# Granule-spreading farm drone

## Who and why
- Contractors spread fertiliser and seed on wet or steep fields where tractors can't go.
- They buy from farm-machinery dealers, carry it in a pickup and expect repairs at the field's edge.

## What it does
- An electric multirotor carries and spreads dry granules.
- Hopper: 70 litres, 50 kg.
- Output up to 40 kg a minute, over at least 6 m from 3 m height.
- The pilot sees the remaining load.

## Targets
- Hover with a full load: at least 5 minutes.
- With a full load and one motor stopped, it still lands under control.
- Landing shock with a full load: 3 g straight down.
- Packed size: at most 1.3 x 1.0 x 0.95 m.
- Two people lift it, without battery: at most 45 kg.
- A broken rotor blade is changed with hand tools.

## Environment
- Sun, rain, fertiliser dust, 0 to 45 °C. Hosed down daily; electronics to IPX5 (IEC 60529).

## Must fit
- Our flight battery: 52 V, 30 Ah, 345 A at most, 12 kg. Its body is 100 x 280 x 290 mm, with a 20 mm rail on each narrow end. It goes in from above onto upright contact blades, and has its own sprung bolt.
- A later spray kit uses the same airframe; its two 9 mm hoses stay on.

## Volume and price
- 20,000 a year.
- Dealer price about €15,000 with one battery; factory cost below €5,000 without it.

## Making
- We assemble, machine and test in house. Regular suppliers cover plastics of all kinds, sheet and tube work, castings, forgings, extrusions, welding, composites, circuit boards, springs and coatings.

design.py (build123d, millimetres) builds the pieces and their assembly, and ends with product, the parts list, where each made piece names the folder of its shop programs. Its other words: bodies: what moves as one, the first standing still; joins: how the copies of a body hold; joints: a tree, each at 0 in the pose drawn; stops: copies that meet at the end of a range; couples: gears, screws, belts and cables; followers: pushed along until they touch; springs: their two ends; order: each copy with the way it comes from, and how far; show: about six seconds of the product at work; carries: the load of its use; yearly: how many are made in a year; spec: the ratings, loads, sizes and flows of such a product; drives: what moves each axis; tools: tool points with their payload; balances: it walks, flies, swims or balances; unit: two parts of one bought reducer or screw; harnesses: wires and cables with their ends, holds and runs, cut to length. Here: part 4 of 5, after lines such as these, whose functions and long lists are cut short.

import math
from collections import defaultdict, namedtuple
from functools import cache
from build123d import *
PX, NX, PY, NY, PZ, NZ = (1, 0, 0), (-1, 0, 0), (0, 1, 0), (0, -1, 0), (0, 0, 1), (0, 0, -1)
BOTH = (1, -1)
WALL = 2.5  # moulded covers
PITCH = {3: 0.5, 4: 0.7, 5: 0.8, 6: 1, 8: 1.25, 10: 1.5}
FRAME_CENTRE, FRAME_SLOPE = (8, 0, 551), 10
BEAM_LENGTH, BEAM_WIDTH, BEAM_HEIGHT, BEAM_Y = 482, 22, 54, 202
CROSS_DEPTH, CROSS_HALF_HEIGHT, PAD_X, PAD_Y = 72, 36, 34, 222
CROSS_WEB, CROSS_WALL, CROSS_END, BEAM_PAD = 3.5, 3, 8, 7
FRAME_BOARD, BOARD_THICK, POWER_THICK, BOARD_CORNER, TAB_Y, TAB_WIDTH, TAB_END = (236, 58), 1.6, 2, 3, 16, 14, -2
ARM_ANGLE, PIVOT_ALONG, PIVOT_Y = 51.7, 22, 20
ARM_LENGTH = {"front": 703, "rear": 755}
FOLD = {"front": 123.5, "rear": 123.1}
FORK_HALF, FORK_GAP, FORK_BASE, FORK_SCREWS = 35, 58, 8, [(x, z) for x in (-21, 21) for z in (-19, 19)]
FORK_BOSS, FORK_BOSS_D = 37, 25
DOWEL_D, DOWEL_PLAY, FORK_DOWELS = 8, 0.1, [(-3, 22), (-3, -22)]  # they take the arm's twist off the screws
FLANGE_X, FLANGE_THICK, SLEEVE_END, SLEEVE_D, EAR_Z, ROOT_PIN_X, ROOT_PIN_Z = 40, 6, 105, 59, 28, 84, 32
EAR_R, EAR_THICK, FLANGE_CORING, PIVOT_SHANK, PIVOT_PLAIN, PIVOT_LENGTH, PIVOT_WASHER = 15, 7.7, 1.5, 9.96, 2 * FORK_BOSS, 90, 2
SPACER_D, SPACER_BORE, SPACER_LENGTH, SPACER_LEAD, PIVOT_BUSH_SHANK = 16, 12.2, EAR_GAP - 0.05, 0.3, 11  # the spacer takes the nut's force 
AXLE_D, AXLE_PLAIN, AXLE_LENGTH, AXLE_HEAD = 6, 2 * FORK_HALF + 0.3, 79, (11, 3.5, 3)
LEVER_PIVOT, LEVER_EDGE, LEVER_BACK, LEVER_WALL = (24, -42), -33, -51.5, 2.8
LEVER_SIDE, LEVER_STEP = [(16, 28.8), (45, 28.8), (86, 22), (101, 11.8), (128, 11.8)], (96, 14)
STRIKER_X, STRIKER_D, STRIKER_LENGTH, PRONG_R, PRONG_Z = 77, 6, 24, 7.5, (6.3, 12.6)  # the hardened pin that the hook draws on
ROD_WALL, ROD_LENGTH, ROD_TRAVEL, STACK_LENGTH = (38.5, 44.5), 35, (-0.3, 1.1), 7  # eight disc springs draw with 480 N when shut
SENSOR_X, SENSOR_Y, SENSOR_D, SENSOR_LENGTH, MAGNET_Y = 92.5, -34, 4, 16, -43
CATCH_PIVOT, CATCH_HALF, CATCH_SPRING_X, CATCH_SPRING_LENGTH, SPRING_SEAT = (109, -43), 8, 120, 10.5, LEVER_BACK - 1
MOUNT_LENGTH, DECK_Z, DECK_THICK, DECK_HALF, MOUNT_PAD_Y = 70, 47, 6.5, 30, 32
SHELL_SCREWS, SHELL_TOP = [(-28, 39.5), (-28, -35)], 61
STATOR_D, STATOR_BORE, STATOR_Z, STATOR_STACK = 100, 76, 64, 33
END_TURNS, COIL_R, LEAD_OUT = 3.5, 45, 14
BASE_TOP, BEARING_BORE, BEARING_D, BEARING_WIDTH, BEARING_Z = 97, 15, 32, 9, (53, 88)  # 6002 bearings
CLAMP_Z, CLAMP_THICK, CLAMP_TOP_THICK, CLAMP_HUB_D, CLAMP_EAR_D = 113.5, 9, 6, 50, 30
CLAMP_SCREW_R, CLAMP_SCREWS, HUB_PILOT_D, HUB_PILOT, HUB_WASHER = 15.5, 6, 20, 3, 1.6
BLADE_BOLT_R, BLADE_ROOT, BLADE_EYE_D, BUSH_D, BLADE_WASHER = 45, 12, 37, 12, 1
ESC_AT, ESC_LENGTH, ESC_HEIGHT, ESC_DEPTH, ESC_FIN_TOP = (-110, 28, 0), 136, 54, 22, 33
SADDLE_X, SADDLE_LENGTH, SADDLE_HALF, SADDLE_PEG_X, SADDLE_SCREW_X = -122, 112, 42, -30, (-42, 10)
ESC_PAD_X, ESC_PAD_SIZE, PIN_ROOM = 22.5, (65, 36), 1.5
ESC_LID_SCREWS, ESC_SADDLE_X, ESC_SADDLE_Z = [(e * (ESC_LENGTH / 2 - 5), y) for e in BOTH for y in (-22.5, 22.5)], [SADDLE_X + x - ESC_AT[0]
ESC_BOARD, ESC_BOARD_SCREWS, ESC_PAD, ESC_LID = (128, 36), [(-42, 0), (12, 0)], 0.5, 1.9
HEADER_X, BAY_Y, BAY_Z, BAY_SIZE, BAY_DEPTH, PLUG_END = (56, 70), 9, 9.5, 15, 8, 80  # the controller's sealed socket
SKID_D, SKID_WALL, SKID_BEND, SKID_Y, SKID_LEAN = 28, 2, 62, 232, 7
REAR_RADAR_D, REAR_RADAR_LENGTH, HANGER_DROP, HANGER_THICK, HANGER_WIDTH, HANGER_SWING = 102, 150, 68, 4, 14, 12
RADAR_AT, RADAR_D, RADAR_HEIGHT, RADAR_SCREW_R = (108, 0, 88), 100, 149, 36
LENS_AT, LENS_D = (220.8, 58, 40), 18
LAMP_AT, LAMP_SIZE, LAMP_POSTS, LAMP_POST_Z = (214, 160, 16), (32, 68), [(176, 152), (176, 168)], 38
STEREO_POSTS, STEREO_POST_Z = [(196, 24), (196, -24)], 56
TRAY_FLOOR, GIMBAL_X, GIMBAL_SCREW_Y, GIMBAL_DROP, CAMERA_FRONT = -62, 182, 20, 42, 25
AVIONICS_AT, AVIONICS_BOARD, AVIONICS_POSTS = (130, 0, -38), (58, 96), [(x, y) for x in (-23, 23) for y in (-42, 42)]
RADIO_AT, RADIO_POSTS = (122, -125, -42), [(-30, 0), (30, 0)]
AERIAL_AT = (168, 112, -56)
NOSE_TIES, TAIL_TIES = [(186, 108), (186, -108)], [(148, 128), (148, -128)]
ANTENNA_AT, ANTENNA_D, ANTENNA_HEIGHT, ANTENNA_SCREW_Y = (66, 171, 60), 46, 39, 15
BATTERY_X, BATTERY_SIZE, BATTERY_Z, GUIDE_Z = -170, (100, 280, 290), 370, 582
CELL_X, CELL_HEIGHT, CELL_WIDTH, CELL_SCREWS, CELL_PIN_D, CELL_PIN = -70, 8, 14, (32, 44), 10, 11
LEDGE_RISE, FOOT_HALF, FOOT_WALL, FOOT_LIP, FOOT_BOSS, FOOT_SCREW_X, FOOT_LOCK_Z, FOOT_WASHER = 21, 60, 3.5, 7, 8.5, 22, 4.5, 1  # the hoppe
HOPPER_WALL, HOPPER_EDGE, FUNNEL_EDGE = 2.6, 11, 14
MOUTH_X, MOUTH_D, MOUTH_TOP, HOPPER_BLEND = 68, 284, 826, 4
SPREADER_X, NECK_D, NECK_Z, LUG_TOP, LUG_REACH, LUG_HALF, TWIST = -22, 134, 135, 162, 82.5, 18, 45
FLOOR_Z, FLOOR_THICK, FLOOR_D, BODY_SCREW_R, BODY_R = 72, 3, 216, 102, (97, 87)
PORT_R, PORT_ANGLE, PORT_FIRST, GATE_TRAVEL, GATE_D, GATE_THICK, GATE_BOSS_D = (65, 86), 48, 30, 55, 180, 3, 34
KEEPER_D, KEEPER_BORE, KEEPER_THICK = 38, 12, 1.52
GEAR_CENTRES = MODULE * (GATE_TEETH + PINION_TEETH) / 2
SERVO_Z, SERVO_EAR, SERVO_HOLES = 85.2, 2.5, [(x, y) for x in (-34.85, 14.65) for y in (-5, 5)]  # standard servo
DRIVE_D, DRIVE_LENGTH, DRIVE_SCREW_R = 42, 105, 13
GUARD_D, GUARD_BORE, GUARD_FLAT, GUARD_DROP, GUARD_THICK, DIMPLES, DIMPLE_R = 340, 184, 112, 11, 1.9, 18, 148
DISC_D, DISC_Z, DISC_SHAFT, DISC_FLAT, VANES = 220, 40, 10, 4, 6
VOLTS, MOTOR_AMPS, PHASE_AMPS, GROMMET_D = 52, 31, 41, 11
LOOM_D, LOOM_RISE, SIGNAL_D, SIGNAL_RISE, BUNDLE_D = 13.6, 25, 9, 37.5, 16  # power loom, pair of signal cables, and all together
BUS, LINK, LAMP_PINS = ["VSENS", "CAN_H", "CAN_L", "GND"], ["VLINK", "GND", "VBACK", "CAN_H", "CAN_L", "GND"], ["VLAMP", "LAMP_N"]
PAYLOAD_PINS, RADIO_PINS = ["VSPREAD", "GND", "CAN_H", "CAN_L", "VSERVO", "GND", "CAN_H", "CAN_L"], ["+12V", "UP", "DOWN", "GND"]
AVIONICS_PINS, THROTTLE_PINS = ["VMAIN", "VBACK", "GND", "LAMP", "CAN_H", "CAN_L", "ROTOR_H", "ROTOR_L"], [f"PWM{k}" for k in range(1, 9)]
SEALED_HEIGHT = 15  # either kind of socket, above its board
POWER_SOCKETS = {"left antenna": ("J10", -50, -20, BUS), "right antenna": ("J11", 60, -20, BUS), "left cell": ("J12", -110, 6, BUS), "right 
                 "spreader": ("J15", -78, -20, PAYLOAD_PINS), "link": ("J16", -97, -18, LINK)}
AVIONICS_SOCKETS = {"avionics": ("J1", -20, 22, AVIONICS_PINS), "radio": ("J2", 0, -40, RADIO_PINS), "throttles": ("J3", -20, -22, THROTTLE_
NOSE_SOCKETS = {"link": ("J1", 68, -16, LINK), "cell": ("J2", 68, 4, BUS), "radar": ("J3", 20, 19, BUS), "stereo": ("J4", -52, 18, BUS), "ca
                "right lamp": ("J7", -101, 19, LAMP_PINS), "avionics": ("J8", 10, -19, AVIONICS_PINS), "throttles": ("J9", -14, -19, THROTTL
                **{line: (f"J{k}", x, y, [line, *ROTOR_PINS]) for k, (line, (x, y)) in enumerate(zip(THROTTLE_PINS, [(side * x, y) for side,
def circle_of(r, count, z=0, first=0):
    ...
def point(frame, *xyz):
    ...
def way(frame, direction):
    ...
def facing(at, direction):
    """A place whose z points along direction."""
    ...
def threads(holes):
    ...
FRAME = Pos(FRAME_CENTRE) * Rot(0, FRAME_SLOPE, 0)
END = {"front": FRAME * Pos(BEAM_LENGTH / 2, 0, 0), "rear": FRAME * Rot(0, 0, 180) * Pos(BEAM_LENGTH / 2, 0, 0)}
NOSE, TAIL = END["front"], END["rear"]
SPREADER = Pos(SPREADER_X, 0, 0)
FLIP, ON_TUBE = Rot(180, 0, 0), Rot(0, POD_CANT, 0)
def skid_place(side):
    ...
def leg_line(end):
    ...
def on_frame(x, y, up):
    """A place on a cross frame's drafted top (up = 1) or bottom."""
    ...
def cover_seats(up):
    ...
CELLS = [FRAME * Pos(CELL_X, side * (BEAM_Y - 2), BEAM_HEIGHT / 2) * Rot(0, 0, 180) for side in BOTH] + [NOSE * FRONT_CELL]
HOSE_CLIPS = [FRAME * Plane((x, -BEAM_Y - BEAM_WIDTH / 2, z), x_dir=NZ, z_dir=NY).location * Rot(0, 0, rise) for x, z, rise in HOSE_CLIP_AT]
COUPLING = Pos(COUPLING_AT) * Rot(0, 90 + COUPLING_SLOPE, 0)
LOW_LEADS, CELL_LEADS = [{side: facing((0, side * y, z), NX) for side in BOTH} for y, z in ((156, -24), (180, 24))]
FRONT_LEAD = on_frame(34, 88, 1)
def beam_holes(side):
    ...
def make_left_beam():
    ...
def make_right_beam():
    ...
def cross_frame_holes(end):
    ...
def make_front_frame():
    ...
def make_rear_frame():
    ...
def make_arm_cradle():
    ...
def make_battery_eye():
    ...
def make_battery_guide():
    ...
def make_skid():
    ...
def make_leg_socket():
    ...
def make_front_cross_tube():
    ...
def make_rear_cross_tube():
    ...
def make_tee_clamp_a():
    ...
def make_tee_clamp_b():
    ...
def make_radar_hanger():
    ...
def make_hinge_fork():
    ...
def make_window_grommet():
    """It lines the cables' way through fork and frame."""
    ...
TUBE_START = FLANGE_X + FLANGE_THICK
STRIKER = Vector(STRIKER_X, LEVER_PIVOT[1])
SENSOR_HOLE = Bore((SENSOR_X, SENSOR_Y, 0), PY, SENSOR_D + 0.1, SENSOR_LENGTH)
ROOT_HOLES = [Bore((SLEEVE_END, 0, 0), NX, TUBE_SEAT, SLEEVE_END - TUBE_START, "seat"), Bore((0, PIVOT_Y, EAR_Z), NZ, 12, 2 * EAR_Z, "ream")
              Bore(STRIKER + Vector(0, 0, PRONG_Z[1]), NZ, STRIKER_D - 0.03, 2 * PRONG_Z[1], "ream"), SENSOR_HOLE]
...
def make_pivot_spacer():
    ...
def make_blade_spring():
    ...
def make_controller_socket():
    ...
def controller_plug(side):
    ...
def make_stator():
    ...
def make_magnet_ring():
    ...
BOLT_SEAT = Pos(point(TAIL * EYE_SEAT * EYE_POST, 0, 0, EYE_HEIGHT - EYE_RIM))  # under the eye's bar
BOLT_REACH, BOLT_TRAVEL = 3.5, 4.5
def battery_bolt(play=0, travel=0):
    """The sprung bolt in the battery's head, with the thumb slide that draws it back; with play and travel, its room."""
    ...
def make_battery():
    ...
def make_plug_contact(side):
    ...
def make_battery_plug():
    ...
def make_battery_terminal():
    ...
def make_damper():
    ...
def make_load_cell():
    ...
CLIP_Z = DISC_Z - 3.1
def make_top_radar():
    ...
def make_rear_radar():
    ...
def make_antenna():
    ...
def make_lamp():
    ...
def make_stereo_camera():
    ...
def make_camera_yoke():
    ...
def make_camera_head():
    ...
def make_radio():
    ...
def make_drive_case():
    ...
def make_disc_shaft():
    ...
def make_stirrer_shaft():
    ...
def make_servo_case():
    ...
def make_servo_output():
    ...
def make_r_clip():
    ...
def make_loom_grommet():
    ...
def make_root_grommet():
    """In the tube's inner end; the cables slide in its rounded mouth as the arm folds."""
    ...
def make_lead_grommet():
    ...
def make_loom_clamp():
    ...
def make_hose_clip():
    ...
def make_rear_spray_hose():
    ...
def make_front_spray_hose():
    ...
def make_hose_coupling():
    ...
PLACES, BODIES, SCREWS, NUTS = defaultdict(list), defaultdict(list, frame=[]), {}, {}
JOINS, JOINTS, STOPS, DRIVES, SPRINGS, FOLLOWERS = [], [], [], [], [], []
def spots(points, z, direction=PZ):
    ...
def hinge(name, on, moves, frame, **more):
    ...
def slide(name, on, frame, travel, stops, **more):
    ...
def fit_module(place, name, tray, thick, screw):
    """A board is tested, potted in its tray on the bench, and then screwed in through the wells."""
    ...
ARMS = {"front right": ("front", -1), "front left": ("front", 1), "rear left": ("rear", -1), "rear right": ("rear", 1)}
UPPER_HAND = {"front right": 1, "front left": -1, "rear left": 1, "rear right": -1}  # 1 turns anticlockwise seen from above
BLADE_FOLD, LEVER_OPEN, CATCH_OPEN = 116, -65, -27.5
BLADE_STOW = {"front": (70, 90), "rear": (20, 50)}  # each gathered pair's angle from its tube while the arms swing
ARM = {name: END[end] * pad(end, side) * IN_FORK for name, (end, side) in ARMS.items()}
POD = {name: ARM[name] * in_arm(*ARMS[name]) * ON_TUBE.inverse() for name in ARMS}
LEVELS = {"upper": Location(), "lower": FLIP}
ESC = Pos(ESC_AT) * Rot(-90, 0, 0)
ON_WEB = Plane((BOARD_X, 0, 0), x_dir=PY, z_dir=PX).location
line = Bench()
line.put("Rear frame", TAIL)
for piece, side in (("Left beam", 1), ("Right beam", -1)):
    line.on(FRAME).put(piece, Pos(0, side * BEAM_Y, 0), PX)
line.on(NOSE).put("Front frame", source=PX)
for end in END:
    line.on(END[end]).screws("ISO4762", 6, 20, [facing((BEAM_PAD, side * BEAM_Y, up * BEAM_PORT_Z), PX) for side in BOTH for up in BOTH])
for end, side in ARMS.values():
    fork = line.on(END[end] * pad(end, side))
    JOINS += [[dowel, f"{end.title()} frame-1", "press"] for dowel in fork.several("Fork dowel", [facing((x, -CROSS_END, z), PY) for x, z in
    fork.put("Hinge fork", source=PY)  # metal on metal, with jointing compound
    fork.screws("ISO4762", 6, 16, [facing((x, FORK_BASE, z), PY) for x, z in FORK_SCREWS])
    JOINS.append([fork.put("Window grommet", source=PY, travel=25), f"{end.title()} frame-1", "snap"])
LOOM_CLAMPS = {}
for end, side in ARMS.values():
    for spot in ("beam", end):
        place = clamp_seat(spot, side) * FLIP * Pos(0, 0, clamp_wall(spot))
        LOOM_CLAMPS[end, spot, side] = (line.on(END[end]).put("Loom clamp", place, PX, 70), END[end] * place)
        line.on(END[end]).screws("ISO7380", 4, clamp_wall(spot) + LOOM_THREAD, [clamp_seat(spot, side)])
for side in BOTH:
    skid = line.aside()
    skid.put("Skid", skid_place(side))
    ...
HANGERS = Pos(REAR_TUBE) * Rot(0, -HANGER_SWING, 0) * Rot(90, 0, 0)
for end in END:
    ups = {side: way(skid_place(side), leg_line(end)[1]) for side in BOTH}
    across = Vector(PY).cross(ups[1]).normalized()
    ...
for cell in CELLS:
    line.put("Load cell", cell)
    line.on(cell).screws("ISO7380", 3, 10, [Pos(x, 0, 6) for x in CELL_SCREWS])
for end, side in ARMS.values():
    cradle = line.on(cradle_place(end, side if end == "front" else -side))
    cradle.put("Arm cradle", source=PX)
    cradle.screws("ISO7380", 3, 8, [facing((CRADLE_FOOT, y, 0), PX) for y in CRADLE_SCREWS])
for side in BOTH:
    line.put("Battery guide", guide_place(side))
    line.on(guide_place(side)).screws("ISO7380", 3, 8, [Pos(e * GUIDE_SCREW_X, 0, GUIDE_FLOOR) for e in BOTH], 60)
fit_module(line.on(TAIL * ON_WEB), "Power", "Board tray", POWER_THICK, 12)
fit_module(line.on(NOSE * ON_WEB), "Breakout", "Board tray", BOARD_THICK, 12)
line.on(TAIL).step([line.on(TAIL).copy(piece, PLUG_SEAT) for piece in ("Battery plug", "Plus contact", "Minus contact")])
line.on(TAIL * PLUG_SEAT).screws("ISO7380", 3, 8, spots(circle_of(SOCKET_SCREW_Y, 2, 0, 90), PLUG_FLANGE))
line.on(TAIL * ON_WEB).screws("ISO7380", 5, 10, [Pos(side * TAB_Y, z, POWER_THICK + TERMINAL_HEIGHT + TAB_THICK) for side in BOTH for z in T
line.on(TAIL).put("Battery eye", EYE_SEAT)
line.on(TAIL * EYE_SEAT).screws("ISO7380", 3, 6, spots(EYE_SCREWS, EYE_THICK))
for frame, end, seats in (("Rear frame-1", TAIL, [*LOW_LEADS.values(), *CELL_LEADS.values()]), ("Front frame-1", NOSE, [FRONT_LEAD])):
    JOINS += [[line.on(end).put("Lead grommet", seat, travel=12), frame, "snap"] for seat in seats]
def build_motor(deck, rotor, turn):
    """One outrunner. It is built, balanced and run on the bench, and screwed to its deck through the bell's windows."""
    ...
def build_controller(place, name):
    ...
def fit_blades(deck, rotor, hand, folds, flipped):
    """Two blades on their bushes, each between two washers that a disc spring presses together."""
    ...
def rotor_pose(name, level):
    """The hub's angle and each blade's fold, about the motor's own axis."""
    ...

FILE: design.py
def stowed(name):
    """Joint values with each rotor's blades gathered and the latch open."""
    (end, side), values = ARMS[name], {f"{name} catch": CATCH_OPEN, f"{name} lever": LEVER_OPEN}
    for level, up, splay in zip(LEVELS, BOTH, BLADE_STOW[end]):
        rotor, (turn, folds) = f"{name} {level} rotor", rotor_pose(name, level)
        values |= {rotor: (90 + side * up * splay - turn) % 360, f"{rotor} blade a": 90 - folds[0], f"{rotor} blade b": -90 - folds[1]}
    return values


# Arms
for name, (end, side) in ARMS.items():
    body, lever_body, hook_body, catch_body = f"{name} arm", f"{name} lever", f"{name} hook", f"{name} catch"
    arm = line.aside(ARM[name], body)
    root = arm.put("Arm root")
    arm.put("Pivot spacer", Pos(0, PIVOT_Y, 0), NX, 2 * EAR_R)
    bushes = [arm.put("Pivot bush", flip * Pos(0, up * PIVOT_Y, EAR_Z)) for up, flip in zip(BOTH, LEVELS.values())]
    striker = arm.put("Striker pin", Pos(STRIKER) * Pos(0, 0, -STRIKER_LENGTH / 2))
    lined = arm.aside()
    tube = lined.put(f"{name.capitalize()} arm tube")
    JOINS += [[striker, root, "press"], [lined.put("Root grommet", facing((TUBE_START, 0, 0), PX), NX), tube, "press"]]
    arm.take(f"{name} tube", lined, PX)
    JOINS.append([arm.put("Lock sensor", facing(SENSOR_HOLE.at, PY), NY), root, "glue"])
    for flip in LEVELS.values():
        arm.screws("ISO7380", 5, 10, [flip * Pos(ROOT_PIN_X, 0, ROOT_PIN_Z)])
    tube_end = arm.on(in_arm(end, side))
    mount = tube_end.put("Motor mount", ON_TUBE.inverse(), PX, 90)
    grommet = tube_end.put("Loom grommet", facing((MOUNT_LENGTH / 2, 0, 0), PX))
    JOINS += [[tube, root, "glue"], [tube, mount, "glue"], [grommet, tube, "press"], *[[bush, root, "press"] for bush in bushes]]
    for level, flip in LEVELS.items():
        tube_end.on(flip).screws("ISO7380", 5, 10, [facing((0, MOUNT_PAD_Y, 0), PY)])
        tube_end.on(flip).put("Controller saddle", Pos(SADDLE_X, 0, 0))
    for level, flip in LEVELS.items():
        build_controller(tube_end.on(flip * ESC), f"{name} {level} controller")
    for level, flip in LEVELS.items():
        tube_end.on(flip).screws("ISO7380", 3, 6, [Pos(SADDLE_X + x, s * (ESC_AT[1] + ESC_SADDLE_Z), ESC_HEIGHT / 2 + WALL) for x in SADDLE_SCREW_X for s in BOTH])
        build_motor(tube_end.on(ON_TUBE.inverse() * flip), f"{name} {level} rotor", rotor_pose(name, level)[0])
    joint = line.on(ARM[name])
    joint.take(body, arm, PX)
    joint.put("Pivot bolt", facing((0, PIVOT_Y, side * FORK_BOSS), (0, 0, side)), travel=PIVOT_LENGTH + 2)
    joint.put("Washer M10", facing((0, PIVOT_Y, -side * FORK_BOSS), (0, 0, -side)), travel=20)
    joint.nuts(10, [facing((0, PIVOT_Y, -side * (FORK_BOSS + PIVOT_WASHER)), (0, 0, -side))])

    latch = joint.aside(body=lever_body)
    lever, draw, on_rod = latch.put("Latch lever"), latch.on(body=hook_body), lambda x, along: Plane((x, LEVER_PIVOT[1], 0), x_dir=PY, z_dir=along).location
    JOINS.append([latch.put("Lock magnet", facing((SENSOR_X, MAGNET_Y - 3, 0), PY)), lever, "glue"])
    stack = latch.put("Latch springs", on_rod(ROD_WALL[0], NX), PY)
    stop, = draw.nuts(6, [on_rod(ROD_WALL[1] - ROD_TRAVEL[0], PX)])
    hook = draw.put("Latch hook", source=PY)
    rod, = draw.screws("ISO4017", 6, ROD_LENGTH, [on_rod(ROD_WALL[0] - STACK_LENGTH, NX)], 20)
    spring = latch.put("Catch spring", facing((CATCH_SPRING_X, SPRING_SEAT, 0), PY))
    joint.lead_in(lever_body, latch, (0.6, 0, 0), (0, -80, 0))
    joint.put("Lever axle", facing((*LEVER_PIVOT, side * FORK_HALF), (0, 0, side)), travel=AXLE_LENGTH + 2)
    joint.nuts(5, [facing((*LEVER_PIVOT, side * (FORK_HALF - AXLE_PLAIN)), (0, 0, -side))])
    catch = joint.put("Safety catch", Pos(*CATCH_PIVOT), PX, body=catch_body)
    JOINS.append([joint.put("Catch pin", Pos(*CATCH_PIVOT, -LEVER_STEP[1]), body=lever_body), lever, "press"])

    fork = f"Hinge fork-{len(PLACES['Arm root'])}"
    far = "rear" if end == "front" else "front"
    mate = name.replace(end, far)
    # Open, the lever holds the arm; folded, the 7 N m of drag that the pivot's nut sets on the bushes' flanges, against the spacer. The motors don't start until all four reed sensors see their lever's magnet.
    hinge(f"{name} fold", "frame", body, ARM[name] * Pos(0, PIVOT_Y, 0), range=[0, FOLD[end]], holds_by=[bushes[0], fork], after=stowed(name) | stowed(mate) | ({f"{mate} fold": FOLD[far]} if end == "rear" else {}))
    hinge(lever_body, "frame", lever_body, ARM[name] * Pos(*LEVER_PIVOT), range=[LEVER_OPEN, 0], holds_by=[catch, root], after={catch_body: CATCH_OPEN})
    hinge(catch_body, lever_body, catch_body, ARM[name] * Pos(*CATCH_PIVOT), range=[CATCH_OPEN, 0])
    STOPS += [{"joint": f"{name} fold", "at": 0, "between": [root, fork]}, {"joint": f"{name} fold", "at": FOLD[end], "between": [tube, fork.replace("Hinge fork", "Arm cradle")]}, {"joint": lever_body, "at": 0, "between": [lever, root]}]
    slide(hook_body, lever_body, ARM[name] * Pos(ROD_WALL[1], LEVER_PIVOT[1]), ROD_TRAVEL, [[stop, lever], [rod, stack]])
    FOLLOWERS.append({"joint": hook_body, "between": [hook, striker], "toward": -1})
    SPRINGS.append({"copy": stack, "from": [lever_body, point(ARM[name], ROD_WALL[0], LEVER_PIVOT[1], 0)], "to": [hook_body, point(ARM[name], ROD_WALL[0] - STACK_LENGTH, LEVER_PIVOT[1], 0)]})
    SPRINGS.append({"copy": spring, "from": [lever_body, point(ARM[name], CATCH_SPRING_X, SPRING_SEAT, 0)], "to": [catch_body, point(ARM[name], CATCH_SPRING_X, SPRING_SEAT + CATCH_SPRING_LENGTH, 0)]})

for name in ARMS:
    for piece, side in (("Pod shell left", 1), ("Pod shell right", -1)):
        pod = line.on(POD[name], f"{name} arm")
        pod.put(piece, source=(0, side, 0), travel=90)
        pod.screws("ISO4762", 4, 12, [facing((x, side * (DECK_HALF + WALL), z), (0, side, 0)) for x, z in SHELL_SCREWS])

# Nose and tail
GIMBAL = Pos(GIMBAL_X, 0, TRAY_FLOOR)
CAMERA_HEAD = GIMBAL * Pos(0, 0, -GIMBAL_DROP) * Rot(0, -FRAME_SLOPE, 0)
tray = line.aside(NOSE)
tray.put("Nose tray")
tray.step([tray.copy("Camera yoke", GIMBAL), tray.copy("Camera head", CAMERA_HEAD, "camera")], NZ)
JOINS.append([tray.put("Lens window", CAMERA_HEAD * facing((CAMERA_FRONT, 0, 0), PX), body="camera"), "Camera head-1", "glue"])
tray.on(GIMBAL).screws("ISO7380", 3, 8, spots(circle_of(GIMBAL_SCREW_Y, 2, 0, 90), WALL))
for side in BOTH:
    aerial = tray.on(Pos(AERIAL_AT[0], side * AERIAL_AT[1], AERIAL_AT[2]))
    aerial.put("Link aerial", source=NZ)
    aerial.nuts(6, [Pos(0, 0, WALL)])
JOINS.append([tray.put("Intake duct", source=PX, travel=20), "Nose tray-1", "glue"])
JOINS += [[insert, "Nose tray-1", "press"] for insert in tray.several("Damper insert", [Pos(p) for p in DAMPER_SEATS])]
tray.several("Damper", [Pos(p) for p in DAMPER_SEATS])
fit_module(tray.on(Pos(AVIONICS_AT)), "Avionics", "Avionics tray", BOARD_THICK, 10)
tray.put("Radio module", Pos(RADIO_AT))
tray.on(Pos(RADIO_AT)).screws("TAPPING", 3.5, 13, spots(RADIO_POSTS, 4))
line.on(NOSE).take("nose tray", tray, (1, 0, -1), 60)
line.on(TAIL).put("Tail tray", source=NZ)
hinge("camera tilt", "frame", "camera", NOSE * GIMBAL * facing((0, 0, -GIMBAL_DROP), PY), range=[-20, 90])

nose = line.aside(NOSE)
nose.put("Nose cover")
nose.put("Top radar", RADAR_SEAT)
nose.on(RADAR_SEAT).screws("ISO7380", 4, 10, spots(circle_of(RADAR_SCREW_R, 4, 0, 45), -WALL, NZ))
JOINS += [[nose.put("Lens window", seat), "Nose cover-1", "glue"] for seat in LENS_SEATS]
nose.put("Stereo camera", Pos(LENS_AT[0], 0, LENS_AT[2]), NZ)
nose.screws("TAPPING", 3.5, 13, spots(STEREO_POSTS, STEREO_POST_Z - 4, NZ))
for side in BOTH:
    nose.put("Twin lamp", Pos(LAMP_AT[0], side * LAMP_AT[1], LAMP_AT[2]), NZ)
    nose.screws("TAPPING", 3.5, 13, spots([(x, side * y) for x, y in LAMP_POSTS], LAMP_POST_Z - 4, NZ))
tail = line.aside(TAIL)
tail.put("Tail cover")
for seat in ANTENNA_SEATS:
    tail.put("RTK antenna", seat)
    tail.on(seat).screws("ISO7380", 3, 8, spots(circle_of(ANTENNA_SCREW_Y, 2), -WALL, NZ))
for end, cover, ties in (("front", nose, NOSE_TIES), ("rear", tail, TAIL_TIES)):
    line.on(END[end]).screws("ISO7380", 4, 10, [seat * Pos(0, 0, WALL) for seat in cover_seats(-1)])
    line.on(END[end]).take(f"{end} cover", cover)
    line.on(END[end]).screws("ISO7380", 4, 10, [seat * Pos(0, 0, WALL) for seat in cover_seats(1)])
    line.on(END[end]).screws("TAPPING", 3.5, 9.5, spots(ties, -WALL, NZ))

# Blades
for name in ARMS:
    for level, flip in LEVELS.items():
        turn, folds = rotor_pose(name, level)
        fit_blades(line.on(POD[name] * flip * Rot(0, 0, turn), f"{name} {level} rotor"), f"{name} {level} rotor", UPPER_HAND[name] * (1 if level == "upper" else -1), folds, flip)

# Spreader, hopper and battery
GATE_Z = FLOOR_Z - GATE_BOSS_DROP
spreader = line.aside(SPREADER)
spreader.put("Spreader floor", Pos(0, 0, FLOOR_Z))
spreader.step([spreader.copy("Servo case", SERVO), spreader.copy("Servo output", SERVO * Rot(0, 0, -90), "gate pinion")])
spreader.screws("TAPPING", 3.5, 9.5, spots([point(SERVO, x, y, 0) for x, y in SERVO_HOLES], SERVO_Z))
spreader.step([spreader.copy(piece, Pos(0, 0, FLOOR_TOP), body) for piece, body in (("Spreader motor", "frame"), ("Disc shaft", "disc"), ("Stirrer shaft", "stirrer"))])
spreader.put("Hopper gate", Pos(0, 0, GATE_Z), NZ, body="gate")
spreader.put("Gate pinion", Pos(-GEAR_CENTRES, 0, GATE_Z + 0.2), NZ, body="gate pinion")
spreader.on(body="gate pinion").screws("ISO7380", 3, 6, [facing((-GEAR_CENTRES, 0, GATE_Z - 0.8), NZ)])
spreader.put("Gate keeper", Pos(0, 0, GATE_Z - KEEPER_THICK), NZ)
spreader.screws("ISO4762", 3, 14, spots(circle_of(DRIVE_SCREW_R, 4, 0, 45), GATE_Z - KEEPER_THICK, NZ))
spreader.put("Drive dome", Pos(0, 0, FLOOR_TOP), travel=140)
spreader.screws("ISO7380", 3, 8, spots(circle_of(DRIVE_SCREW_R + 3, 2), FLOOR_TOP + DRIVE_LENGTH + WALL))
spreader.put("Spreader body", Pos(0, 0, FLOOR_TOP), travel=140)
lock = spreader.on(Pos(0, 0, FLOOR_TOP) * LOCK)
JOINS.append([lock.put("Knob insert", facing((0, 0, 0), PX), travel=20), "Spreader body-1", "press"])
spreader.put("Stirrer", Pos(0, 0, STIRRER_Z) * Rot(90, 0, 0), PX, body="stirrer")
spreader.on(body="stirrer").screws("ISO4026", 5, 6, [Pos(0, 0, STIRRER_Z + STIRRER_D / 2 + 6)])
spreader.put("Guard ring", Pos(0, 0, FLOOR_Z - GUARD_THICK), NZ)
spreader.screws("TAPPING", 3.5, 13, spots(circle_of(BODY_SCREW_R, 6), FLOOR_Z - GUARD_THICK, NZ))
spreader.put("Spreading disc", Pos(0, 0, DISC_Z), NZ, body="disc")
spreader.put("Washer M10", Pos(0, 0, DISC_Z - 2), NZ, body="disc")
JOINS.append([spreader.put("Disc clip", Pos(0, 0, CLIP_Z) * Rot(0, 0, 90), NY, body="disc"), "Disc shaft-1", "snap"])
hopper = line.aside()
hopper.put("Hopper")
for piece, cell in FEET.items():
    hopper.put(piece, cell, -LEDGE.z_dir, 20)
    inside = [seat * Pos(0, 0, -FOOT_WALL - HOPPER_WALL) * FLIP for seat in foot_seats(piece)]
    hopper.screws("ISO4762", 4, 16, foot_seats(piece))
    hopper.several("Foot washer", inside, 14)
    hopper.reach_in((MOUTH_X, 0, MOUTH_TOP - 100), 130)
    hopper.nuts(4, [seat * Pos(0, 0, FOOT_WASHER) for seat in inside])
    hopper.reach_in((MOUTH_X, 0, MOUTH_TOP - 100), 130)
hopper.take("spreader", spreader, NZ, 120, turn={"at": SPREADER.position, "axis": PZ, "angle": -TWIST})
hopper.put("Lock knob", lock.frame * facing((0.1, 0, 0), PX))
JOINS += [[hopper.put("Hopper lid", Pos(MOUTH_X, 0, MOUTH_TOP)), "Hopper-1", "snap"], ["Front hopper foot-1", "Load cell-3", "rests"]]
line.lead_in("hopper", hopper, way(FRAME, PZ) * (CELL_PIN + 0.5), (0, 0, 710))
for seat in (seat for piece in FEET for seat in foot_locks(piece)):
    line.screws("ISO4762", 4, 12, [seat])
battery, bolt = line.step([line.copy("Battery", Pos(BATTERY_X, 0, BATTERY_Z)), line.copy("Battery bolt", BOLT_SEAT, "battery bolt")], travel=480)  # the eye pushes the bolt back by its lead-in
JOINS += [[battery, f"Battery guide-{k}", "rests"] for k in (1, 2)]
slide("battery bolt", "frame", BOLT_SEAT * Pos(15, 0, -4), (0, BOLT_TRAVEL), [[bolt, battery]] * 2, holds_by=[bolt, battery])  # its spring is in the battery's head

# The spray hoses hang coupled together under the right beam while the hopper is in; they carry nothing and end at their clips
clips = [line.put("Hose clip", clip, travel=20) for clip in HOSE_CLIPS]
hoses = line.step([line.copy("Rear spray hose")], in_place="threaded")
coupling = line.put("Hose coupling", COUPLING, travel=20)
hoses = hoses + line.step([line.copy("Front spray hose")], in_place="threaded")
JOINS += [join for clip, hose in zip(clips, hoses) for join in ([clip, "Right beam-1", "glue"], [clip, hose, "clamp"], [hose, coupling, "press"])]  # its union nuts grip them

hinge("disc", "frame", "disc", SPREADER * Pos(0, 0, FLOOR_TOP))  # it runs clockwise from above, so its reaction tightens the bayonet
hinge("stirrer", "frame", "stirrer", SPREADER * Pos(0, 0, FLOOR_TOP + DRIVE_LENGTH))
hinge("gate", "frame", "gate", SPREADER * Pos(0, 0, GATE_Z), range=[0, GATE_TRAVEL])
hinge("gate pinion", "frame", "gate pinion", SPREADER * Pos(-GEAR_CENTRES, 0, GATE_Z))
DRIVES += [{"joint": "disc", "by": ["Spreader motor-1", "Disc shaft-1"], "rated": 1, "peak": 2, "speed": 6000},
           {"joint": "gate", "by": ["Servo case-1", "Servo output-1"], "rated": 1.3, "peak": 4, "speed": 160},
           {"joint": "camera tilt", "by": ["Camera yoke-1", "Camera head-1"], "rated": 0.05, "peak": 0.1, "speed": 90}]


# ---------------------------------------------------------------- wiring

# VBAT     52 V, 345 A, from the battery, which fuses and switches its own output; the radio stops the motors.
#          Battery plug, bolted to the power board; for each controller a 70 A fuse, a greased XT90, an AWG10 pair (31 A, about 48 A with one motor out)
#          and a sealed plug; a second plug takes the three phases to its motor (41 A). Each controller limits its own current.
# VSPREAD  52 V, fused at 3 A: the payload lead and its plug, to the spreader motor's own driver. VSERVO, 12 V and 2 A, goes with it.
# VLINK    52 V, fused at 3 A: the link lead through the left beam, to the breakout board's two converters.
# VMAIN    12 V from the breakout board, and VBACK, 12 V from the power board: either one feeds flight computer and radio.
# VSENS    12 V, fused at 2 A on each board: antennas, rear load cells and rear radar; top radar, cameras and front load cell.
# VLAMP    12 V, fused at 2 A: both lamps, switched in their return.
# PWM      a throttle line of its own to each controller, in a screened cable with the rotors' bus. All eight leave the flight computer in one cable. Their plugs on the boards are round M8 ones.
# ROTOR    CAN at 500 kbit/s, a star that is terminated at its centre: second throttle path, telemetry and the arms' lock sensors.
# CAN      the sensors' and the spreader's bus, which no rotor needs. The rotors have no encoders or brakes.
# Video    a coax from each camera to the radio's encoder.
HARNESSES = []
COLOURS = {"GND": "black", "CAN_H": "yellow", "CAN_L": "green", "ROTOR_H": "orange", "ROTOR_L": "blue", "LAMP_N": "black", "LAMP": "white", "UP": "white", "DOWN": "blue", **dict.fromkeys(THROTTLE_PINS, "white")}
SEALED = {"amps": 3, "mm2": 0.34, "keyed": "by a coloured sleeve and the lead's length"}  # JST JWPF


def lead(copy, frame, at, out, by="lead", **more):
    return {"on": copy, "by": by, "at": point(frame, at), "out": way(frame, out), **more}


def socket(end, name, **more):
    board, table = {"front": ("Breakout board-1", NOSE_SOCKETS), "rear": ("Power board-1", POWER_SOCKETS), "computer": ("Avionics board-1", AVIONICS_SOCKETS)}[end]
    return {"board": board, "ref": table[name][0], **SEALED, **more}


def round_plug(board, frame, sockets, name="throttles", **more):
    _, x, y, pins = sockets[name]
    return lead(board, frame, (x, y, BOARD_THICK + SEALED_HEIGHT), PZ, f"M8 {len(pins)}", **more)


def hold(frame, at, along, **more):
    return {"at": point(frame, at), "along": way(frame, along), **more}


def via(frame, *points):
    return [point(frame, p) for p in points]


def clamped(end, spot, side, rise):
    clamp, place = LOOM_CLAMPS[end, spot, side]
    return hold(place, (0, 0, rise), PY, by=clamp)


def along_beam(y, z, toward):
    return via(FRAME, *[(toward * x, y, z) for x in range(-220, 221, 110)])


def controller_end(k, place, plug, side, pins):
    return lead(f"Controller socket-{k}", place, (PLUG_END, side * BAY_Y, BAY_Z), PX, f"heavy-duty {pins}", drawn=f"{plug} plug-{k}", amps=60, mm2=6)


def on_leg(side, height, d):
    """A tie on the inner side of a rear leg."""
    top, up = leg_line("rear")
    return hold(skid_place(side), top + up * ((height - top.Y) / up.Y) + Vector(0, 0, side * (SKID_D + d) / 2), up, tie=f"Skid-{1 + (side < 0)}")


def taped(end, y, up):
    return hold(END[end] * on_frame(CROSS_DEPTH - 8, y, up), (0, 0, -CROSS_WALL - 1.4), PX, by="tape", on=f"{end.title()} frame-1")


def connect(name, after, first, last, run, nets=BUS, amps=0.3, cable=None, gauge=26, **holds):
    """A lead from one end to another, pin for pin: twisted wires, or the cores of a cable."""
    pins = [(net, str(k), COLOURS.get(net, "red"), amps if net in ("GND", "LAMP_N") or net not in COLOURS else 0.05) for k, net in enumerate(nets, 1)]
    harness = {"name": name, "after": after, "ends": {"a": first, "b": last}, "holds": holds}
    if cable:
        harness |= {"runs": [["a", *run, "b"]], "cables": [{"kind": cable[0], "d": cable[1], "from": "a", "to": "b", "cores": [[net, pin, pin, colour, load] for net, pin, colour, load in pins]}]}
    else:
        harness |= {"runs": [{"via": ["a", *run, "b"], "cover": "twisted"}], "wires": [[net, f"a.{pin}", f"b.{pin}", f"AWG{gauge} {colour}", load] for net, pin, colour, load in pins]}
    HARNESSES.append(harness)


def coax(name, after, first, last, run, **holds):
    HARNESSES.append({"name": name, "after": after, "ends": {"a": first, "b": last}, "holds": holds, "runs": [["a", *run, "b"]], "cables": [{"kind": "coax", "d": 1.13, "from": "a", "to": "b"}]})


def radio_port(x, y, toward):
    return lead("Radio module-1", NOSE * Pos(RADIO_AT), (x, y, 14), PZ, "U.FL", exit=way(NOSE, toward), keyed="by the lead's length")

for k, (name, (end, side)) in enumerate(ARMS.items(), 1):
    s, tube, front = side if end == "rear" else -side, ARM[name] * in_arm(end, side), end == "front"
    first = 2 + 4 * (s < 0) + 2 * front
    ends, runs, cables = {"lock": lead(f"Lock sensor-{k}", ARM[name], (SENSOR_X, SENSOR_Y + SENSOR_LENGTH, 0), PY, pitch=1.2)}, [], []
    wires = [["LOCK", "upper.7", "lock.1", "AWG26 white", 0.01], ["GND", "upper.8", "lock.2", "AWG26 black", 0.01]]
    holds = {"trunk": hold(TAIL, (98, s * 135, 14) if front else (82, s * 112, -8), PY), "grommet": hold(tube, (MOUNT_LENGTH / 2 - 2, 0, 0), PX, by=f"Loom grommet-{k}"),
             "hinge": clamped(end, "beam" if front else end, side, LOOM_RISE), "signal": clamped(end, end if front else "beam", side, SIGNAL_RISE),
             "beam": clamped("rear", "beam", s, LOOM_RISE) if front else clamped("front", "beam", -s, SIGNAL_RISE)}
    for n, (level, flip) in enumerate(LEVELS.items()):
        number = 2 * k - 1 + n
        ends |= {f"{level} plug": {"board": "Power board-1", "ref": f"J{first + n}", "keyed": "all eight carry the same supply"}, f"{level} throttle": round_plug("Breakout board-1", NOSE * ON_WEB, NOSE_SOCKETS, f"PWM{number}", keyed=SEALED["keyed"]),
                 level: controller_end(number, tube * flip * ESC, "Supply", 1, 8) | {"fitted_in_place": True}}
        runs += [[f"{level} plug", (88, 73)[n], "trunk"], [f"{level} throttle", (72, 85)[n], "signal"] if front else [f"{level} throttle", (148, 160)[n], "beam"],
                 ["grommet", 128, *via(tube * flip, (78, 20, -4), (60, 38, -8)), f"{level} bead", 61, level]]
        holds[f"{level} bead"] = hold(tube * flip, (30, 33, -8), PX, by="glue", on=f"Motor mount-{k}")
        wires += [[f"VBAT{first + n - 1}", f"{level} plug.2", f"{level}.1", "AWG10 silicone red", MOTOR_AMPS], ["GND", f"{level} plug.1", f"{level}.2", "AWG10 silicone black", MOTOR_AMPS]]
        cables.append({"kind": "4x0.14 screened twisted pair robot cable", "d": 4.4, "from": f"{level} throttle", "to": level,
                       "cores": [[net, str(pin), str(pin + 2), COLOURS[net], 0.05] for pin, net in enumerate(NOSE_SOCKETS[f"PWM{number}"][3], 1)]})
        HARNESSES.append({"name": f"{name.capitalize()} {level} phases", "after": f"Catch pin-{k}", "runs": [["a", (56, 61)[n], "b"]],
                          "ends": {"a": controller_end(number, tube * flip * ESC, "Motor", -1, 3), "b": lead(f"Stator-{number}", POD[name] * flip, (0, COIL_R, STATOR_Z - LEAD_OUT), NZ, row=way(POD[name], PX), pitch=6)},
                          "wires": [[net, f"a.{pin}", f"b.{pin}", f"AWG10 silicone {colour}", PHASE_AMPS] for pin, (net, colour) in enumerate(zip("UVW", ("blue", "yellow", "orange")), 1)]})
    down_arm = lambda z: via(ARM[name], (-12, -6, z / 2), *[(x, 0, z) for x in range(FLANGE_X, ARM_LENGTH[end], 130)])
    power = [120, *via(TAIL, (75, s * 185, 12)), "beam", 528, *along_beam(-s * BEAM_Y, 8, 1)] if front else [80]
    signal = ["signal", 868] if front else ["beam", 528, *along_beam(-s * BEAM_Y, -4.5, -1), "signal", 902, *via(TAIL, (52, s * 215, 4))]
    runs += [{"via": ["trunk", *power, "hinge", 845 if front else 910, *down_arm(0), "grommet"], "cover": "braid"},
             [*signal, *down_arm(-12 * side), "grommet"],
             {"via": ["lock", ARM_LENGTH[end] - 20, *down_arm(14 * side)[2:], "grommet"], "cover": "twisted"}]
    HARNESSES.append({"name": f"{name.capitalize()} arm", "after": f"Catch pin-{k}", "ends": ends, "holds": holds, "runs": runs, "wires": wires, "cables": cables})

THIN, THROUGH = ("4x0.14 twisted pair cable", 3.9), ((0, 0, 8), (0, 0, -10))
for k, (name, side) in enumerate((("left", 1), ("right", -1)), 1):
    connect(f"{name.title()} cell", "Catch pin-4", lead(f"Load cell-{k}", CELLS[k - 1], (50, 0, 3), PX), socket("rear", f"{name} cell", fitted_in_place=True),
            [56, "tape", 185, *via(TAIL * CELL_LEADS[-side], *THROUGH), *via(TAIL, (42, -side * 145, 18))], cable=THIN, tape=hold(CELLS[k - 1], (105, 0, 2.2), PX, by="tape", on=f"{name.title()} beam-1"))
    connect(f"{name.title()} antenna", "Tail tray-1", lead(f"RTK antenna-{3 - k}", TAIL * ANTENNA_SEATS[2 - k], (0, 0, 0), NZ), socket("rear", f"{name} antenna"),
            [180, *via(TAIL, (92, -side * 150, 32)), "tape", 65], amps=0.1, tape=taped("rear", -side * 85, -1))
    connect(f"{name.title()} lamp", "Tail tray-1", lead(f"Twin lamp-{k}", NOSE, (LAMP_AT[0] - 17, side * LAMP_AT[1], 10), NX), socket("front", f"{name} lamp"), [165, "tape", 50], LAMP_PINS, 0.5, tape=taped("front", side * 110, 1))
    coax(f"{name.title()} aerial", "Radio module-1", radio_port(16, side * 10, PY if side > 0 else PX), lead(f"Link aerial-{k}", NOSE, (AERIAL_AT[0], side * AERIAL_AT[1], AERIAL_AT[2] + 11), PZ), [265 if side > 0 else 55])
connect("Link", "Catch pin-4", socket("rear", "link"), socket("front", "link"),
        [830, *via(TAIL, (60, -140, -22), (18, -190, -14)), *along_beam(BEAM_Y - 4.5, -13.5, 1), *via(NOSE, (18, 190, -14), (60, 130, -20))], LINK, 1, gauge=24)
connect("Rear radar", "Catch pin-4", lead("Rear radar-1", HANGERS, (0, -HANGER_DROP, REAR_RADAR_LENGTH / 2 + 16), PZ), socket("rear", "rear radar", fitted_in_place=True),
        [200, "low", 138, "high", 280, on_leg(-1, 475, 30)["at"], *via(TAIL * LOW_LEADS[1], (0, 0, 16), (0, 0, -10))], amps=0.5, cable=THIN, low=on_leg(-1, 290, THIN[1]), high=on_leg(-1, 420, THIN[1]))
connect("Front cell", "Catch pin-4", lead("Load cell-3", CELLS[2], (50, 0, 3), PX), socket("front", "cell", fitted_in_place=True), [110, *via(NOSE * FRONT_LEAD, *THROUGH)], amps=0.1)
connect("Top radar", "Tail tray-1", lead("Top radar-1", NOSE * RADAR_SEAT, (0, 0, 0), NZ), socket("front", "radar"), [160, *via(NOSE, (95, 10, 25))], amps=1)
connect("Stereo camera", "Tail tray-1", lead("Stereo camera-1", NOSE, (LENS_AT[0] - 19, -42, LENS_AT[2]), NX), socket("front", "stereo"), [160, "tape", 50], tape=taped("front", -48, 1))
connect("Pilot camera", "Tail tray-1", lead("Camera yoke-1", NOSE * GIMBAL, (0, 2, 0), PZ), socket("front", "camera"), [170, *via(NOSE, (140, -20, -12)), "tape", 55], tape=taped("front", -48, -1))
coax("Pilot video", "Radio module-1", radio_port(4, 10, PY), lead("Camera yoke-1", NOSE * GIMBAL, (0, -3, 0), PZ), [170])
coax("Stereo video", "Tail tray-1", radio_port(-8, 10, PY), lead("Stereo camera-1", NOSE, (LENS_AT[0] - 19, -52, LENS_AT[2]), NX), [170])
connect("Flight computer", "Tail tray-1", socket("computer", "avionics"), socket("front", "avionics"), [115], AVIONICS_PINS, 0.7)
connect("Throttles", "Tail tray-1", round_plug("Avionics board-1", NOSE * Pos(AVIONICS_AT), AVIONICS_SOCKETS), round_plug("Breakout board-1", NOSE * ON_WEB, NOSE_SOCKETS),
        [120], THROTTLE_PINS, cable=("8x0.08 cable", 4.1))
connect("Radio", "Radio module-1", socket("computer", "radio"), lead("Radio module-1", NOSE * Pos(RADIO_AT), (0, 19, 8), PY), [80], RADIO_PINS, 0.4)

PAYLOAD_PLUG = on_leg(1, 300, 24)
PAYLOAD_WIRES = [(net, k, f"AWG22 {COLOURS.get(net, 'red')}", amps) for k, (net, amps) in enumerate(zip(PAYLOAD_PINS, (2.3, 2.3, 0.05, 0.05, 1, 1, 0.05, 0.05)), 1)]
HARNESSES += [
    {"name": "Payload", "after": "Catch pin-4",
     "ends": {"board": socket("rear", "spreader", fitted_in_place=True), "plug": {"on": "Skid-1", "by": "Deutsch 8", "at": PAYLOAD_PLUG["at"], "out": PAYLOAD_PLUG["along"], "mates": "Spreader.plug", "after": "@hopper"}},
     "holds": {"tie": on_leg(1, 420, 6)}, "runs": [{"via": ["plug", 105, "tie", 305, on_leg(1, 475, 30)["at"], *via(TAIL * LOW_LEADS[-1], (0, 0, 16), (0, 0, -10)), "board"], "cover": "sleeve"}],
     "wires": [[net, f"plug.{k}", f"board.{k}", size, amps] for net, k, size, amps in PAYLOAD_WIRES]},
    {"name": "Spreader", "after": "Gate keeper-1",
     "ends": {"plug": {"on": "Skid-1", "by": "Deutsch 8", "at": PAYLOAD_PLUG["at"], "out": -PAYLOAD_PLUG["along"], "mates": "Payload.plug", "after": "@hopper"},
              "motor": lead("Spreader motor-1", SPREADER, (0, DRIVE_D / 2, FLOOR_TOP + 10), PY), "servo": lead("Servo case-1", SPREADER * SERVO, (-30.3, 0, -20), NX)},
     "holds": {"fork": hold(SPREADER, (0, 66, FLOOR_TOP + 3.2), PY, by="glue", on="Spreader floor-1"), "tape": hold(Location(), (-55, 148.5, 255), (-1, 0.1, 0.5), by="tape", on="Hopper-1", after="@spreader")},
     "runs": [["motor", 46, "fork"], ["servo", 65, "fork"], {"via": ["fork", 250, *via(SPREADER, (0, 120, FLOOR_TOP + 12)), "tape", 350, "plug"], "cover": "sleeve"}],
     "wires": [[net, f"plug.{k}", f"motor.{k}" if k < 5 else f"servo.{k - 4}", size, amps] for net, k, size, amps in PAYLOAD_WIRES]},
]


def copies(piece, shape):
    return [where * shape for where in PLACES[piece]]


def screws(piece):
    return copies(piece, make_screw(*SCREWS[piece]))


if __name__ == "__main__":
    assembly = Compound(children=[
        *copies("Front frame", make_front_frame()),  # Front frame
        *copies("Rear frame", make_rear_frame()),  # Rear frame
        *copies("Left beam", make_left_beam()),  # Left beam
        *copies("Right beam", make_right_beam()),  # Right beam
        *copies("Arm cradle", make_arm_cradle()),  # Arm cradle
        *copies("Battery guide", make_battery_guide()),  # Battery guide
        *copies("Battery eye", make_battery_eye()),  # Battery eye
        *copies("Skid", make_skid()),  # Skid
        *copies("Leg socket", make_leg_socket()),  # Leg socket
        *copies("Front cross tube", make_front_cross_tube()),  # Front cross tube
        *copies("Rear cross tube", make_rear_cross_tube()),  # Rear cross tube
        *copies("Tee clamp A", make_tee_clamp_a()),  # Tee clamp A
        *copies("Tee clamp B", make_tee_clamp_b()),  # Tee clamp B
        *copies("Radar hanger", make_radar_hanger()),  # Radar hanger
        *copies("Hinge fork", make_hinge_fork()),  # Hinge fork
        *copies("Arm root", make_arm_root()),  # Arm root
        *copies("Window grommet", make_window_grommet()),  # Window grommet
        *copies("Latch lever", make_latch_lever()),  # Latch lever
        *copies("Latch hook", make_latch_hook()),  # Latch hook
        *copies("Pivot bolt", make_pivot_bolt()),  # Pivot bolt
        *copies("Lever axle", make_lever_axle()),  # Lever axle
        *copies("Safety catch", make_safety_catch()),  # Safety catch
        *copies("Catch spring", make_catch_spring()),  # Catch spring
        *copies("Motor mount", make_motor_mount()),  # Motor mount
        *copies("Motor base", make_motor_base()),  # Motor base
        *copies("Motor shaft", make_motor_shaft()),  # Motor shaft
        *copies("Motor bell", make_motor_bell()),  # Motor bell
        *copies("Cooling cover", make_cooling_cover()),  # Cooling cover
        *copies("Clamp base", make_clamp_base()),  # Clamp base
        *copies("Clamp top", make_clamp_top()),  # Clamp top
        *copies("Blade CCW", make_blade_ccw()),  # Blade CCW
        *copies("Blade CW", make_blade_cw()),  # Blade CW
        *copies("Pod shell left", make_pod_shell_left()),  # Pod shell left
        *copies("Pod shell right", make_pod_shell_right()),  # Pod shell right
        *copies("Controller case", make_controller_case()),  # Controller case
        *copies("Controller lid", make_controller_lid()),  # Controller lid
        *copies("Controller socket", make_controller_socket()),  # Controller socket
        *copies("Supply plug", controller_plug(1)),  # Supply plug
        *copies("Motor plug", controller_plug(-1)),  # Motor plug
        *copies("Controller gasket", make_controller_gasket()),  # Controller gasket
        *copies("Controller board", make_controller_board()),  # Controller board
        *copies("Arm light lens", make_arm_light_lens()),  # Arm light lens
        *copies("Controller saddle", make_controller_saddle()),  # Controller saddle
        *copies("Power board", make_power_board()),  # Power board
        *copies("Breakout board", make_breakout_board()),  # Breakout board
        *copies("Avionics board", make_avionics_board()),  # Avionics board
        *copies("Board tray", make_board_tray()),  # Board tray
        *copies("Avionics tray", make_avionics_tray()),  # Avionics tray
        *copies("Power potting", make_power_potting()),  # Power potting
        *copies("Breakout potting", make_breakout_potting()),  # Breakout potting
        *copies("Avionics potting", make_avionics_potting()),  # Avionics potting
        *copies("Intake duct", make_intake_duct()),  # Intake duct
        *copies("Nose cover", make_nose_cover()),  # Nose cover
        *copies("Nose tray", make_nose_tray()),  # Nose tray
        *copies("Tail cover", make_tail_cover()),  # Tail cover
        *copies("Tail tray", make_tail_tray()),  # Tail tray
        *copies("Hopper", make_hopper()),  # Hopper
        *copies("Left hopper foot", make_left_hopper_foot()),  # Left hopper foot
        *copies("Right hopper foot", make_right_hopper_foot()),  # Right hopper foot
        *copies("Front hopper foot", make_front_hopper_foot()),  # Front hopper foot
        *copies("Hopper lid", make_hopper_lid()),  # Hopper lid
        *copies("Spreader body", make_spreader_body()),  # Spreader body
        *copies("Spreader floor", make_spreader_floor()),  # Spreader floor
        *copies("Drive dome", make_drive_dome()),  # Drive dome
        *copies("Spreading disc", make_spreading_disc()),  # Spreading disc
        *copies("Hopper gate", make_hopper_gate()),  # Hopper gate
        *copies("Gate pinion", make_gate_pinion()),  # Gate pinion
        *copies("Gate keeper", make_gate_keeper()),  # Gate keeper
        *copies("Guard ring", make_guard_ring()),  # Guard ring
        *copies("Stirrer", make_stirrer()),  # Stirrer
        *copies("Front right arm tube", make_arm_tube("front", -1)),  # Front right arm tube
        *copies("Front left arm tube", make_arm_tube("front", 1)),  # Front left arm tube
        *copies("Rear left arm tube", make_arm_tube("rear", -1)),  # Rear left arm tube
        *copies("Rear right arm tube", make_arm_tube("rear", 1)),  # Rear right arm tube
        *copies("Stator", make_stator()),  # Stator
        *copies("Magnet ring", make_magnet_ring()),  # Magnet ring
        *copies("Bearing outer ring", make_ring(20.5, BEARING_D, BEARING_WIDTH)),  # Bearing outer ring
        *copies("Bearing inner ring", make_ring(BEARING_BORE, 20.4, BEARING_WIDTH)),  # Bearing inner ring
        *copies("Bearing spacer", make_ring(BEARING_BORE + 0.1, 19, BEARING_Z[1] - BEARING_Z[0] - BEARING_WIDTH)),  # Bearing spacer
        *copies("Blade spring", make_blade_spring()),  # Blade spring
        *copies("Hub washer", make_ring(6.4, 18, HUB_WASHER)),  # Hub washer
        *copies("Blade bush", make_ring(8.2, BUSH_D, CLAMP_GAP)),  # Blade bush
        *copies("Blade washer", make_ring(BUSH_D + 0.2, CLAMP_EAR_D, BLADE_WASHER)),  # Blade washer
        *copies("Pivot bush", make_round((5.01, -PIVOT_BUSH_SHANK), (6.02, -PIVOT_BUSH_SHANK), (6.02, 0), (9, 0), (9, 1), (5.01, 1))),  # Pivot bush
        *copies("Pivot spacer", make_pivot_spacer()),  # Pivot spacer
        *copies("Loom grommet", make_loom_grommet()),  # Loom grommet
        *copies("Root grommet", make_root_grommet()),  # Root grommet
        *copies("Loom clamp", make_loom_clamp()),  # Loom clamp
        *copies("Rear spray hose", make_rear_spray_hose()),  # Rear spray hose
        *copies("Front spray hose", make_front_spray_hose()),  # Front spray hose
        *copies("Hose clip", make_hose_clip()),  # Hose clip
        *copies("Hose coupling", make_hose_coupling()),  # Hose coupling
        *copies("Lead grommet", make_lead_grommet()),  # Lead grommet
        *copies("Thermal pad", make_plate(ESC_PAD_SIZE, ESC_PAD, [(x - ESC_PAD_X, y) for x, y in ESC_BOARD_SCREWS[1:]])),  # Thermal pad
        *copies("Catch pin", make_pin(4, 2 * LEVER_STEP[1])),  # Catch pin
        *copies("Fork dowel", make_pin(DOWEL_D, CROSS_END + FORK_BASE)),  # Fork dowel
        *copies("Striker pin", make_pin(STRIKER_D, STRIKER_LENGTH)),  # Striker pin
        *copies("Latch springs", make_ring(6.2, 12.5, STACK_LENGTH)),  # Latch springs
        *copies("Lock sensor", make_pin(SENSOR_D, SENSOR_LENGTH)),  # Lock sensor
        *copies("Lock magnet", make_round((0, 0), (3, 0), (3, 3), (0, 3))),  # Lock magnet
        *copies("Damper", make_damper()),  # Damper
        *copies("Damper insert", make_insert(3, 5)),  # Damper insert
        *copies("Knob insert", make_insert(4, LOCK_INSERT)),  # Knob insert
        *copies("Barometer vent", make_round((0, 0), (6, 0), (6, 0.3), (0, 0.3))),  # Barometer vent
        *copies("Foot washer", make_ring(4.3, 12, FOOT_WASHER)),  # Foot washer
        *copies("Washer M10", make_ring(10.5, 20, PIVOT_WASHER)),  # Washer M10
        *copies("Battery", make_battery()),  # Battery
        *copies("Battery bolt", battery_bolt()),  # Battery bolt
        *copies("Battery terminal", make_battery_terminal()),  # Battery terminal
        *copies("Battery plug", make_battery_plug()),  # Battery plug
        *copies("Plus contact", make_plug_contact(1)),  # Plus contact
        *copies("Minus contact", make_plug_contact(-1)),  # Minus contact
        *copies("Load cell", make_load_cell()),  # Load cell
        *copies("Top radar", make_top_radar()),  # Top radar
        *copies("Rear radar", make_rear_radar()),  # Rear radar
        *copies("RTK antenna", make_antenna()),  # RTK antenna
        *copies("Twin lamp", make_lamp()),  # Twin lamp
        *copies("Stereo camera", make_stereo_camera()),  # Stereo camera
        *copies("Lens window", make_round((0, -2), (LENS_D / 2 - 0.05, -2), (LENS_D / 2 - 0.05, 0), (12, 0), (11, 4), (8, 4), (7, 1), (0, 1))),  # Lens window
        *copies("Radio module", make_radio()),  # Radio module
        *copies("Link aerial", make_round((0, -85), (2.5, -85), (4, -12), (6.5, -10), (6.5, 0), (3, 0), (3, 11), (0, 11))),  # Link aerial
        *copies("Camera yoke", make_camera_yoke()),  # Camera yoke
        *copies("Camera head", make_camera_head()),  # Camera head
        *copies("Spreader motor", make_drive_case()),  # Spreader motor
        *copies("Disc shaft", make_disc_shaft()),  # Disc shaft
        *copies("Stirrer shaft", make_stirrer_shaft()),  # Stirrer shaft
        *copies("Servo case", make_servo_case()),  # Servo case
        *copies("Servo output", make_servo_output()),  # Servo output
        *copies("Lock knob", make_lock_knob()),  # Lock knob
        *copies("Disc clip", make_r_clip()),  # Disc clip
        *screws("Cap screw M6x20"),  # Cap screw M6x20
        *screws("Cap screw M6x16"),  # Cap screw M6x16
        *screws("Cap screw M5x45"),  # Cap screw M5x45
        *screws("Cap screw M4x16"),  # Cap screw M4x16
        *screws("Cap screw M4x35"),  # Cap screw M4x35
        *screws("Cap screw M4x12"),  # Cap screw M4x12
        *screws("Button screw M3x10"),  # Button screw M3x10
        *screws("Button screw M3x8"),  # Button screw M3x8
        *screws("Button screw M3x6"),  # Button screw M3x6
        *screws("Button screw M5x10"),  # Button screw M5x10
        *screws("Cap screw M5x12"),  # Cap screw M5x12
        *screws("Cap screw M6x14"),  # Cap screw M6x14
        *screws("Button screw M3x12"),  # Button screw M3x12
        *screws("Latch rod M6x35"),  # Latch rod M6x35
        *screws("Tapping screw 3.5x9.5"),  # Tapping screw 3.5x9.5
        *screws("Tapping screw 3.5x13"),  # Tapping screw 3.5x13
        *screws("Button screw M4x10"),  # Button screw M4x10
        *screws("Button screw M4x12"),  # Button screw M4x12
        *screws("Button screw M8x30"),  # Button screw M8x30
        *screws("Cap screw M3x14"),  # Cap screw M3x14
        *screws("Set screw M5x6"),  # Set screw M5x6
        *copies("Lock nut M5", make_nut(5)),  # Lock nut M5
        *copies("Lock nut M4", make_nut(4)),  # Lock nut M4
        *copies("Lock nut M10", make_nut(10)),  # Lock nut M10
        *copies("Lock nut M6", make_nut(6)),  # Lock nut M6
    ])

BLACK, GREY, CAST, NYLON, ALLOY = "#1b1c1e plastic", "#8f918e plastic", "aluminium A380", "PA6-GF30", "aluminium 6061-T6"
COAT, BOLT_STEEL = "#202124 paint", "bolt steel 23MnB4"


def male(d, start, end):
    return [{"male": True, "d": d, "pitch": PITCH[d], "from": [0, 0, start], "to": [0, 0, end]}]


def made(piece, material, finish, holes=(), **more):
    return {piece: {"folder": piece.lower().replace(" ", "_"), "material": material, "finish": finish, **({"threads": threads(holes)} if threads(holes) else {}), **more}}


def bought(piece, name, material, finish, grams, holes=(), **more):
    return {piece: {"bought": name, "material": material, "finish": finish, "grams": grams, **({"threads": threads(holes)} if holes else {}), **more}}


OUTRUNNER = "frameless brushless outrunner motor 100 x 33, 48 rpm/V, 52 V, 4000 W"
SPREADER_MOTOR = "sealed brushless planetary gearbox motor 42 mm with driver, 52 V 120 W, outputs 1000 and 60 rpm"
GATE_SERVO = "sealed CAN servo, standard size, 12 V, 270 deg, 2 N m"
CAMERA = "tilting pilot camera with gimbal motor, 12 MP, 12 V 4 W"
CONNECTOR = "14-blade power connector 60 V 350 A"
ESC_CONNECTOR = "sealed hybrid connector with latching plugs, IP67, 5 power contacts 80 V 60 A and 6 signal contacts"
FLIGHT_BATTERY = "lithium flight battery 14S 52.2 V 30 Ah with protection board, thermistor, fuse, power switch and sprung latch"
CARBON, AMBER = "#26272a plastic", "#c98a35 plastic"

product = {
    "name": "Coaxial eight-rotor farm drone with granule spreader",
    "yearly": 20000,
    "pieces": {
        **made("Front frame", CAST, COAT, cross_frame_holes("front")), **made("Rear frame", CAST, COAT, cross_frame_holes("rear")),
        **made("Left beam", ALLOY, COAT, beam_holes(1)), **made("Right beam", ALLOY, COAT, beam_holes(-1)),
        **made("Arm cradle", NYLON, BLACK), **made("Battery guide", NYLON, BLACK), **made("Battery eye", "stainless steel 304", "stainless steel"),
        **made("Skid", ALLOY, COAT), **made("Leg socket", CAST, COAT),
        **made("Front cross tube", ALLOY, COAT), **made("Rear cross tube", ALLOY, COAT),
        **made("Tee clamp A", NYLON, BLACK), **made("Tee clamp B", NYLON, BLACK), **made("Radar hanger", NYLON, BLACK),
        **made("Hinge fork", CAST, COAT), **made("Arm root", CAST, COAT, ROOT_HOLES), **made("Latch lever", CAST, COAT),
        **made("Latch hook", "sintered steel", "zinc steel", HOOK_HOLES), **made("Window grommet", "rubber EPDM", "black rubber"),
        **made("Pivot bolt", BOLT_STEEL, "zinc steel", threads=male(10, -PIVOT_PLAIN, -PIVOT_LENGTH)), **made("Lever axle", BOLT_STEEL, "zinc steel", threads=male(5, -AXLE_PLAIN, -AXLE_LENGTH)),
        **made("Safety catch", NYLON, BLACK), **made("Catch spring", "stainless steel 304", "stainless steel"),
        **made("Motor mount", CAST, COAT, MOUNT_HOLES), **made("Motor base", CAST, COAT), **made("Motor shaft", "stainless steel 420", "stainless steel", SHAFT_HOLES),
        **made("Motor bell", CAST, COAT, BELL_HOLES), **made("Cooling cover", NYLON, BLACK), **made("Clamp base", CAST, COAT, CLAMP_HOLES), **made("Clamp top", CAST, COAT),
        **made("Blade CCW", NYLON, "#45474e plastic"), **made("Blade CW", NYLON, "#45474e plastic"),
        **made("Pod shell left", "PC-ABS", BLACK), **made("Pod shell right", "PC-ABS", BLACK),
        **made("Controller case", CAST, "#38393a paint", ESC_HOLES), **made("Controller lid", "aluminium 5052-H32", COAT),

        **made("Controller gasket", "foam", "black rubber"), **made("Controller board", "FR4", "green"), **made("Arm light lens", "PC", "clear"), **made("Controller saddle", NYLON, BLACK),
        **made("Power board", "FR4", "green"), **made("Breakout board", "FR4", "green"), **made("Avionics board", "FR4", "green"), **made("Board tray", "PC-ABS V0", BLACK), **made("Avionics tray", "PC-ABS V0", BLACK),
        **made("Nose cover", "ASA", GREY), **made("Nose tray", "ASA", GREY), **made("Tail cover", "ASA", GREY), **made("Tail tray", "ASA", GREY), **made("Intake duct", "ASA", BLACK),
        **made("Hopper", "HDPE", "#e4dfd2 plastic"), **made("Hopper lid", "HDPE", "#e4dfd2 plastic"),
        **made("Left hopper foot", NYLON, BLACK), **made("Right hopper foot", NYLON, BLACK), **made("Front hopper foot", NYLON, BLACK),
        **made("Spreader body", NYLON, BLACK), **made("Spreader floor", NYLON, BLACK), **made("Drive dome", NYLON, BLACK), **made("Spreading disc", NYLON, BLACK),
        **made("Hopper gate", "acetal (POM)", BLACK), **made("Gate pinion", NYLON, BLACK), **made("Gate keeper", "stainless steel 304", "stainless steel"),
        **made("Guard ring", "aluminium 5052-H32", "#23252e paint"), **made("Stirrer", "stainless steel 304", "stainless steel"),
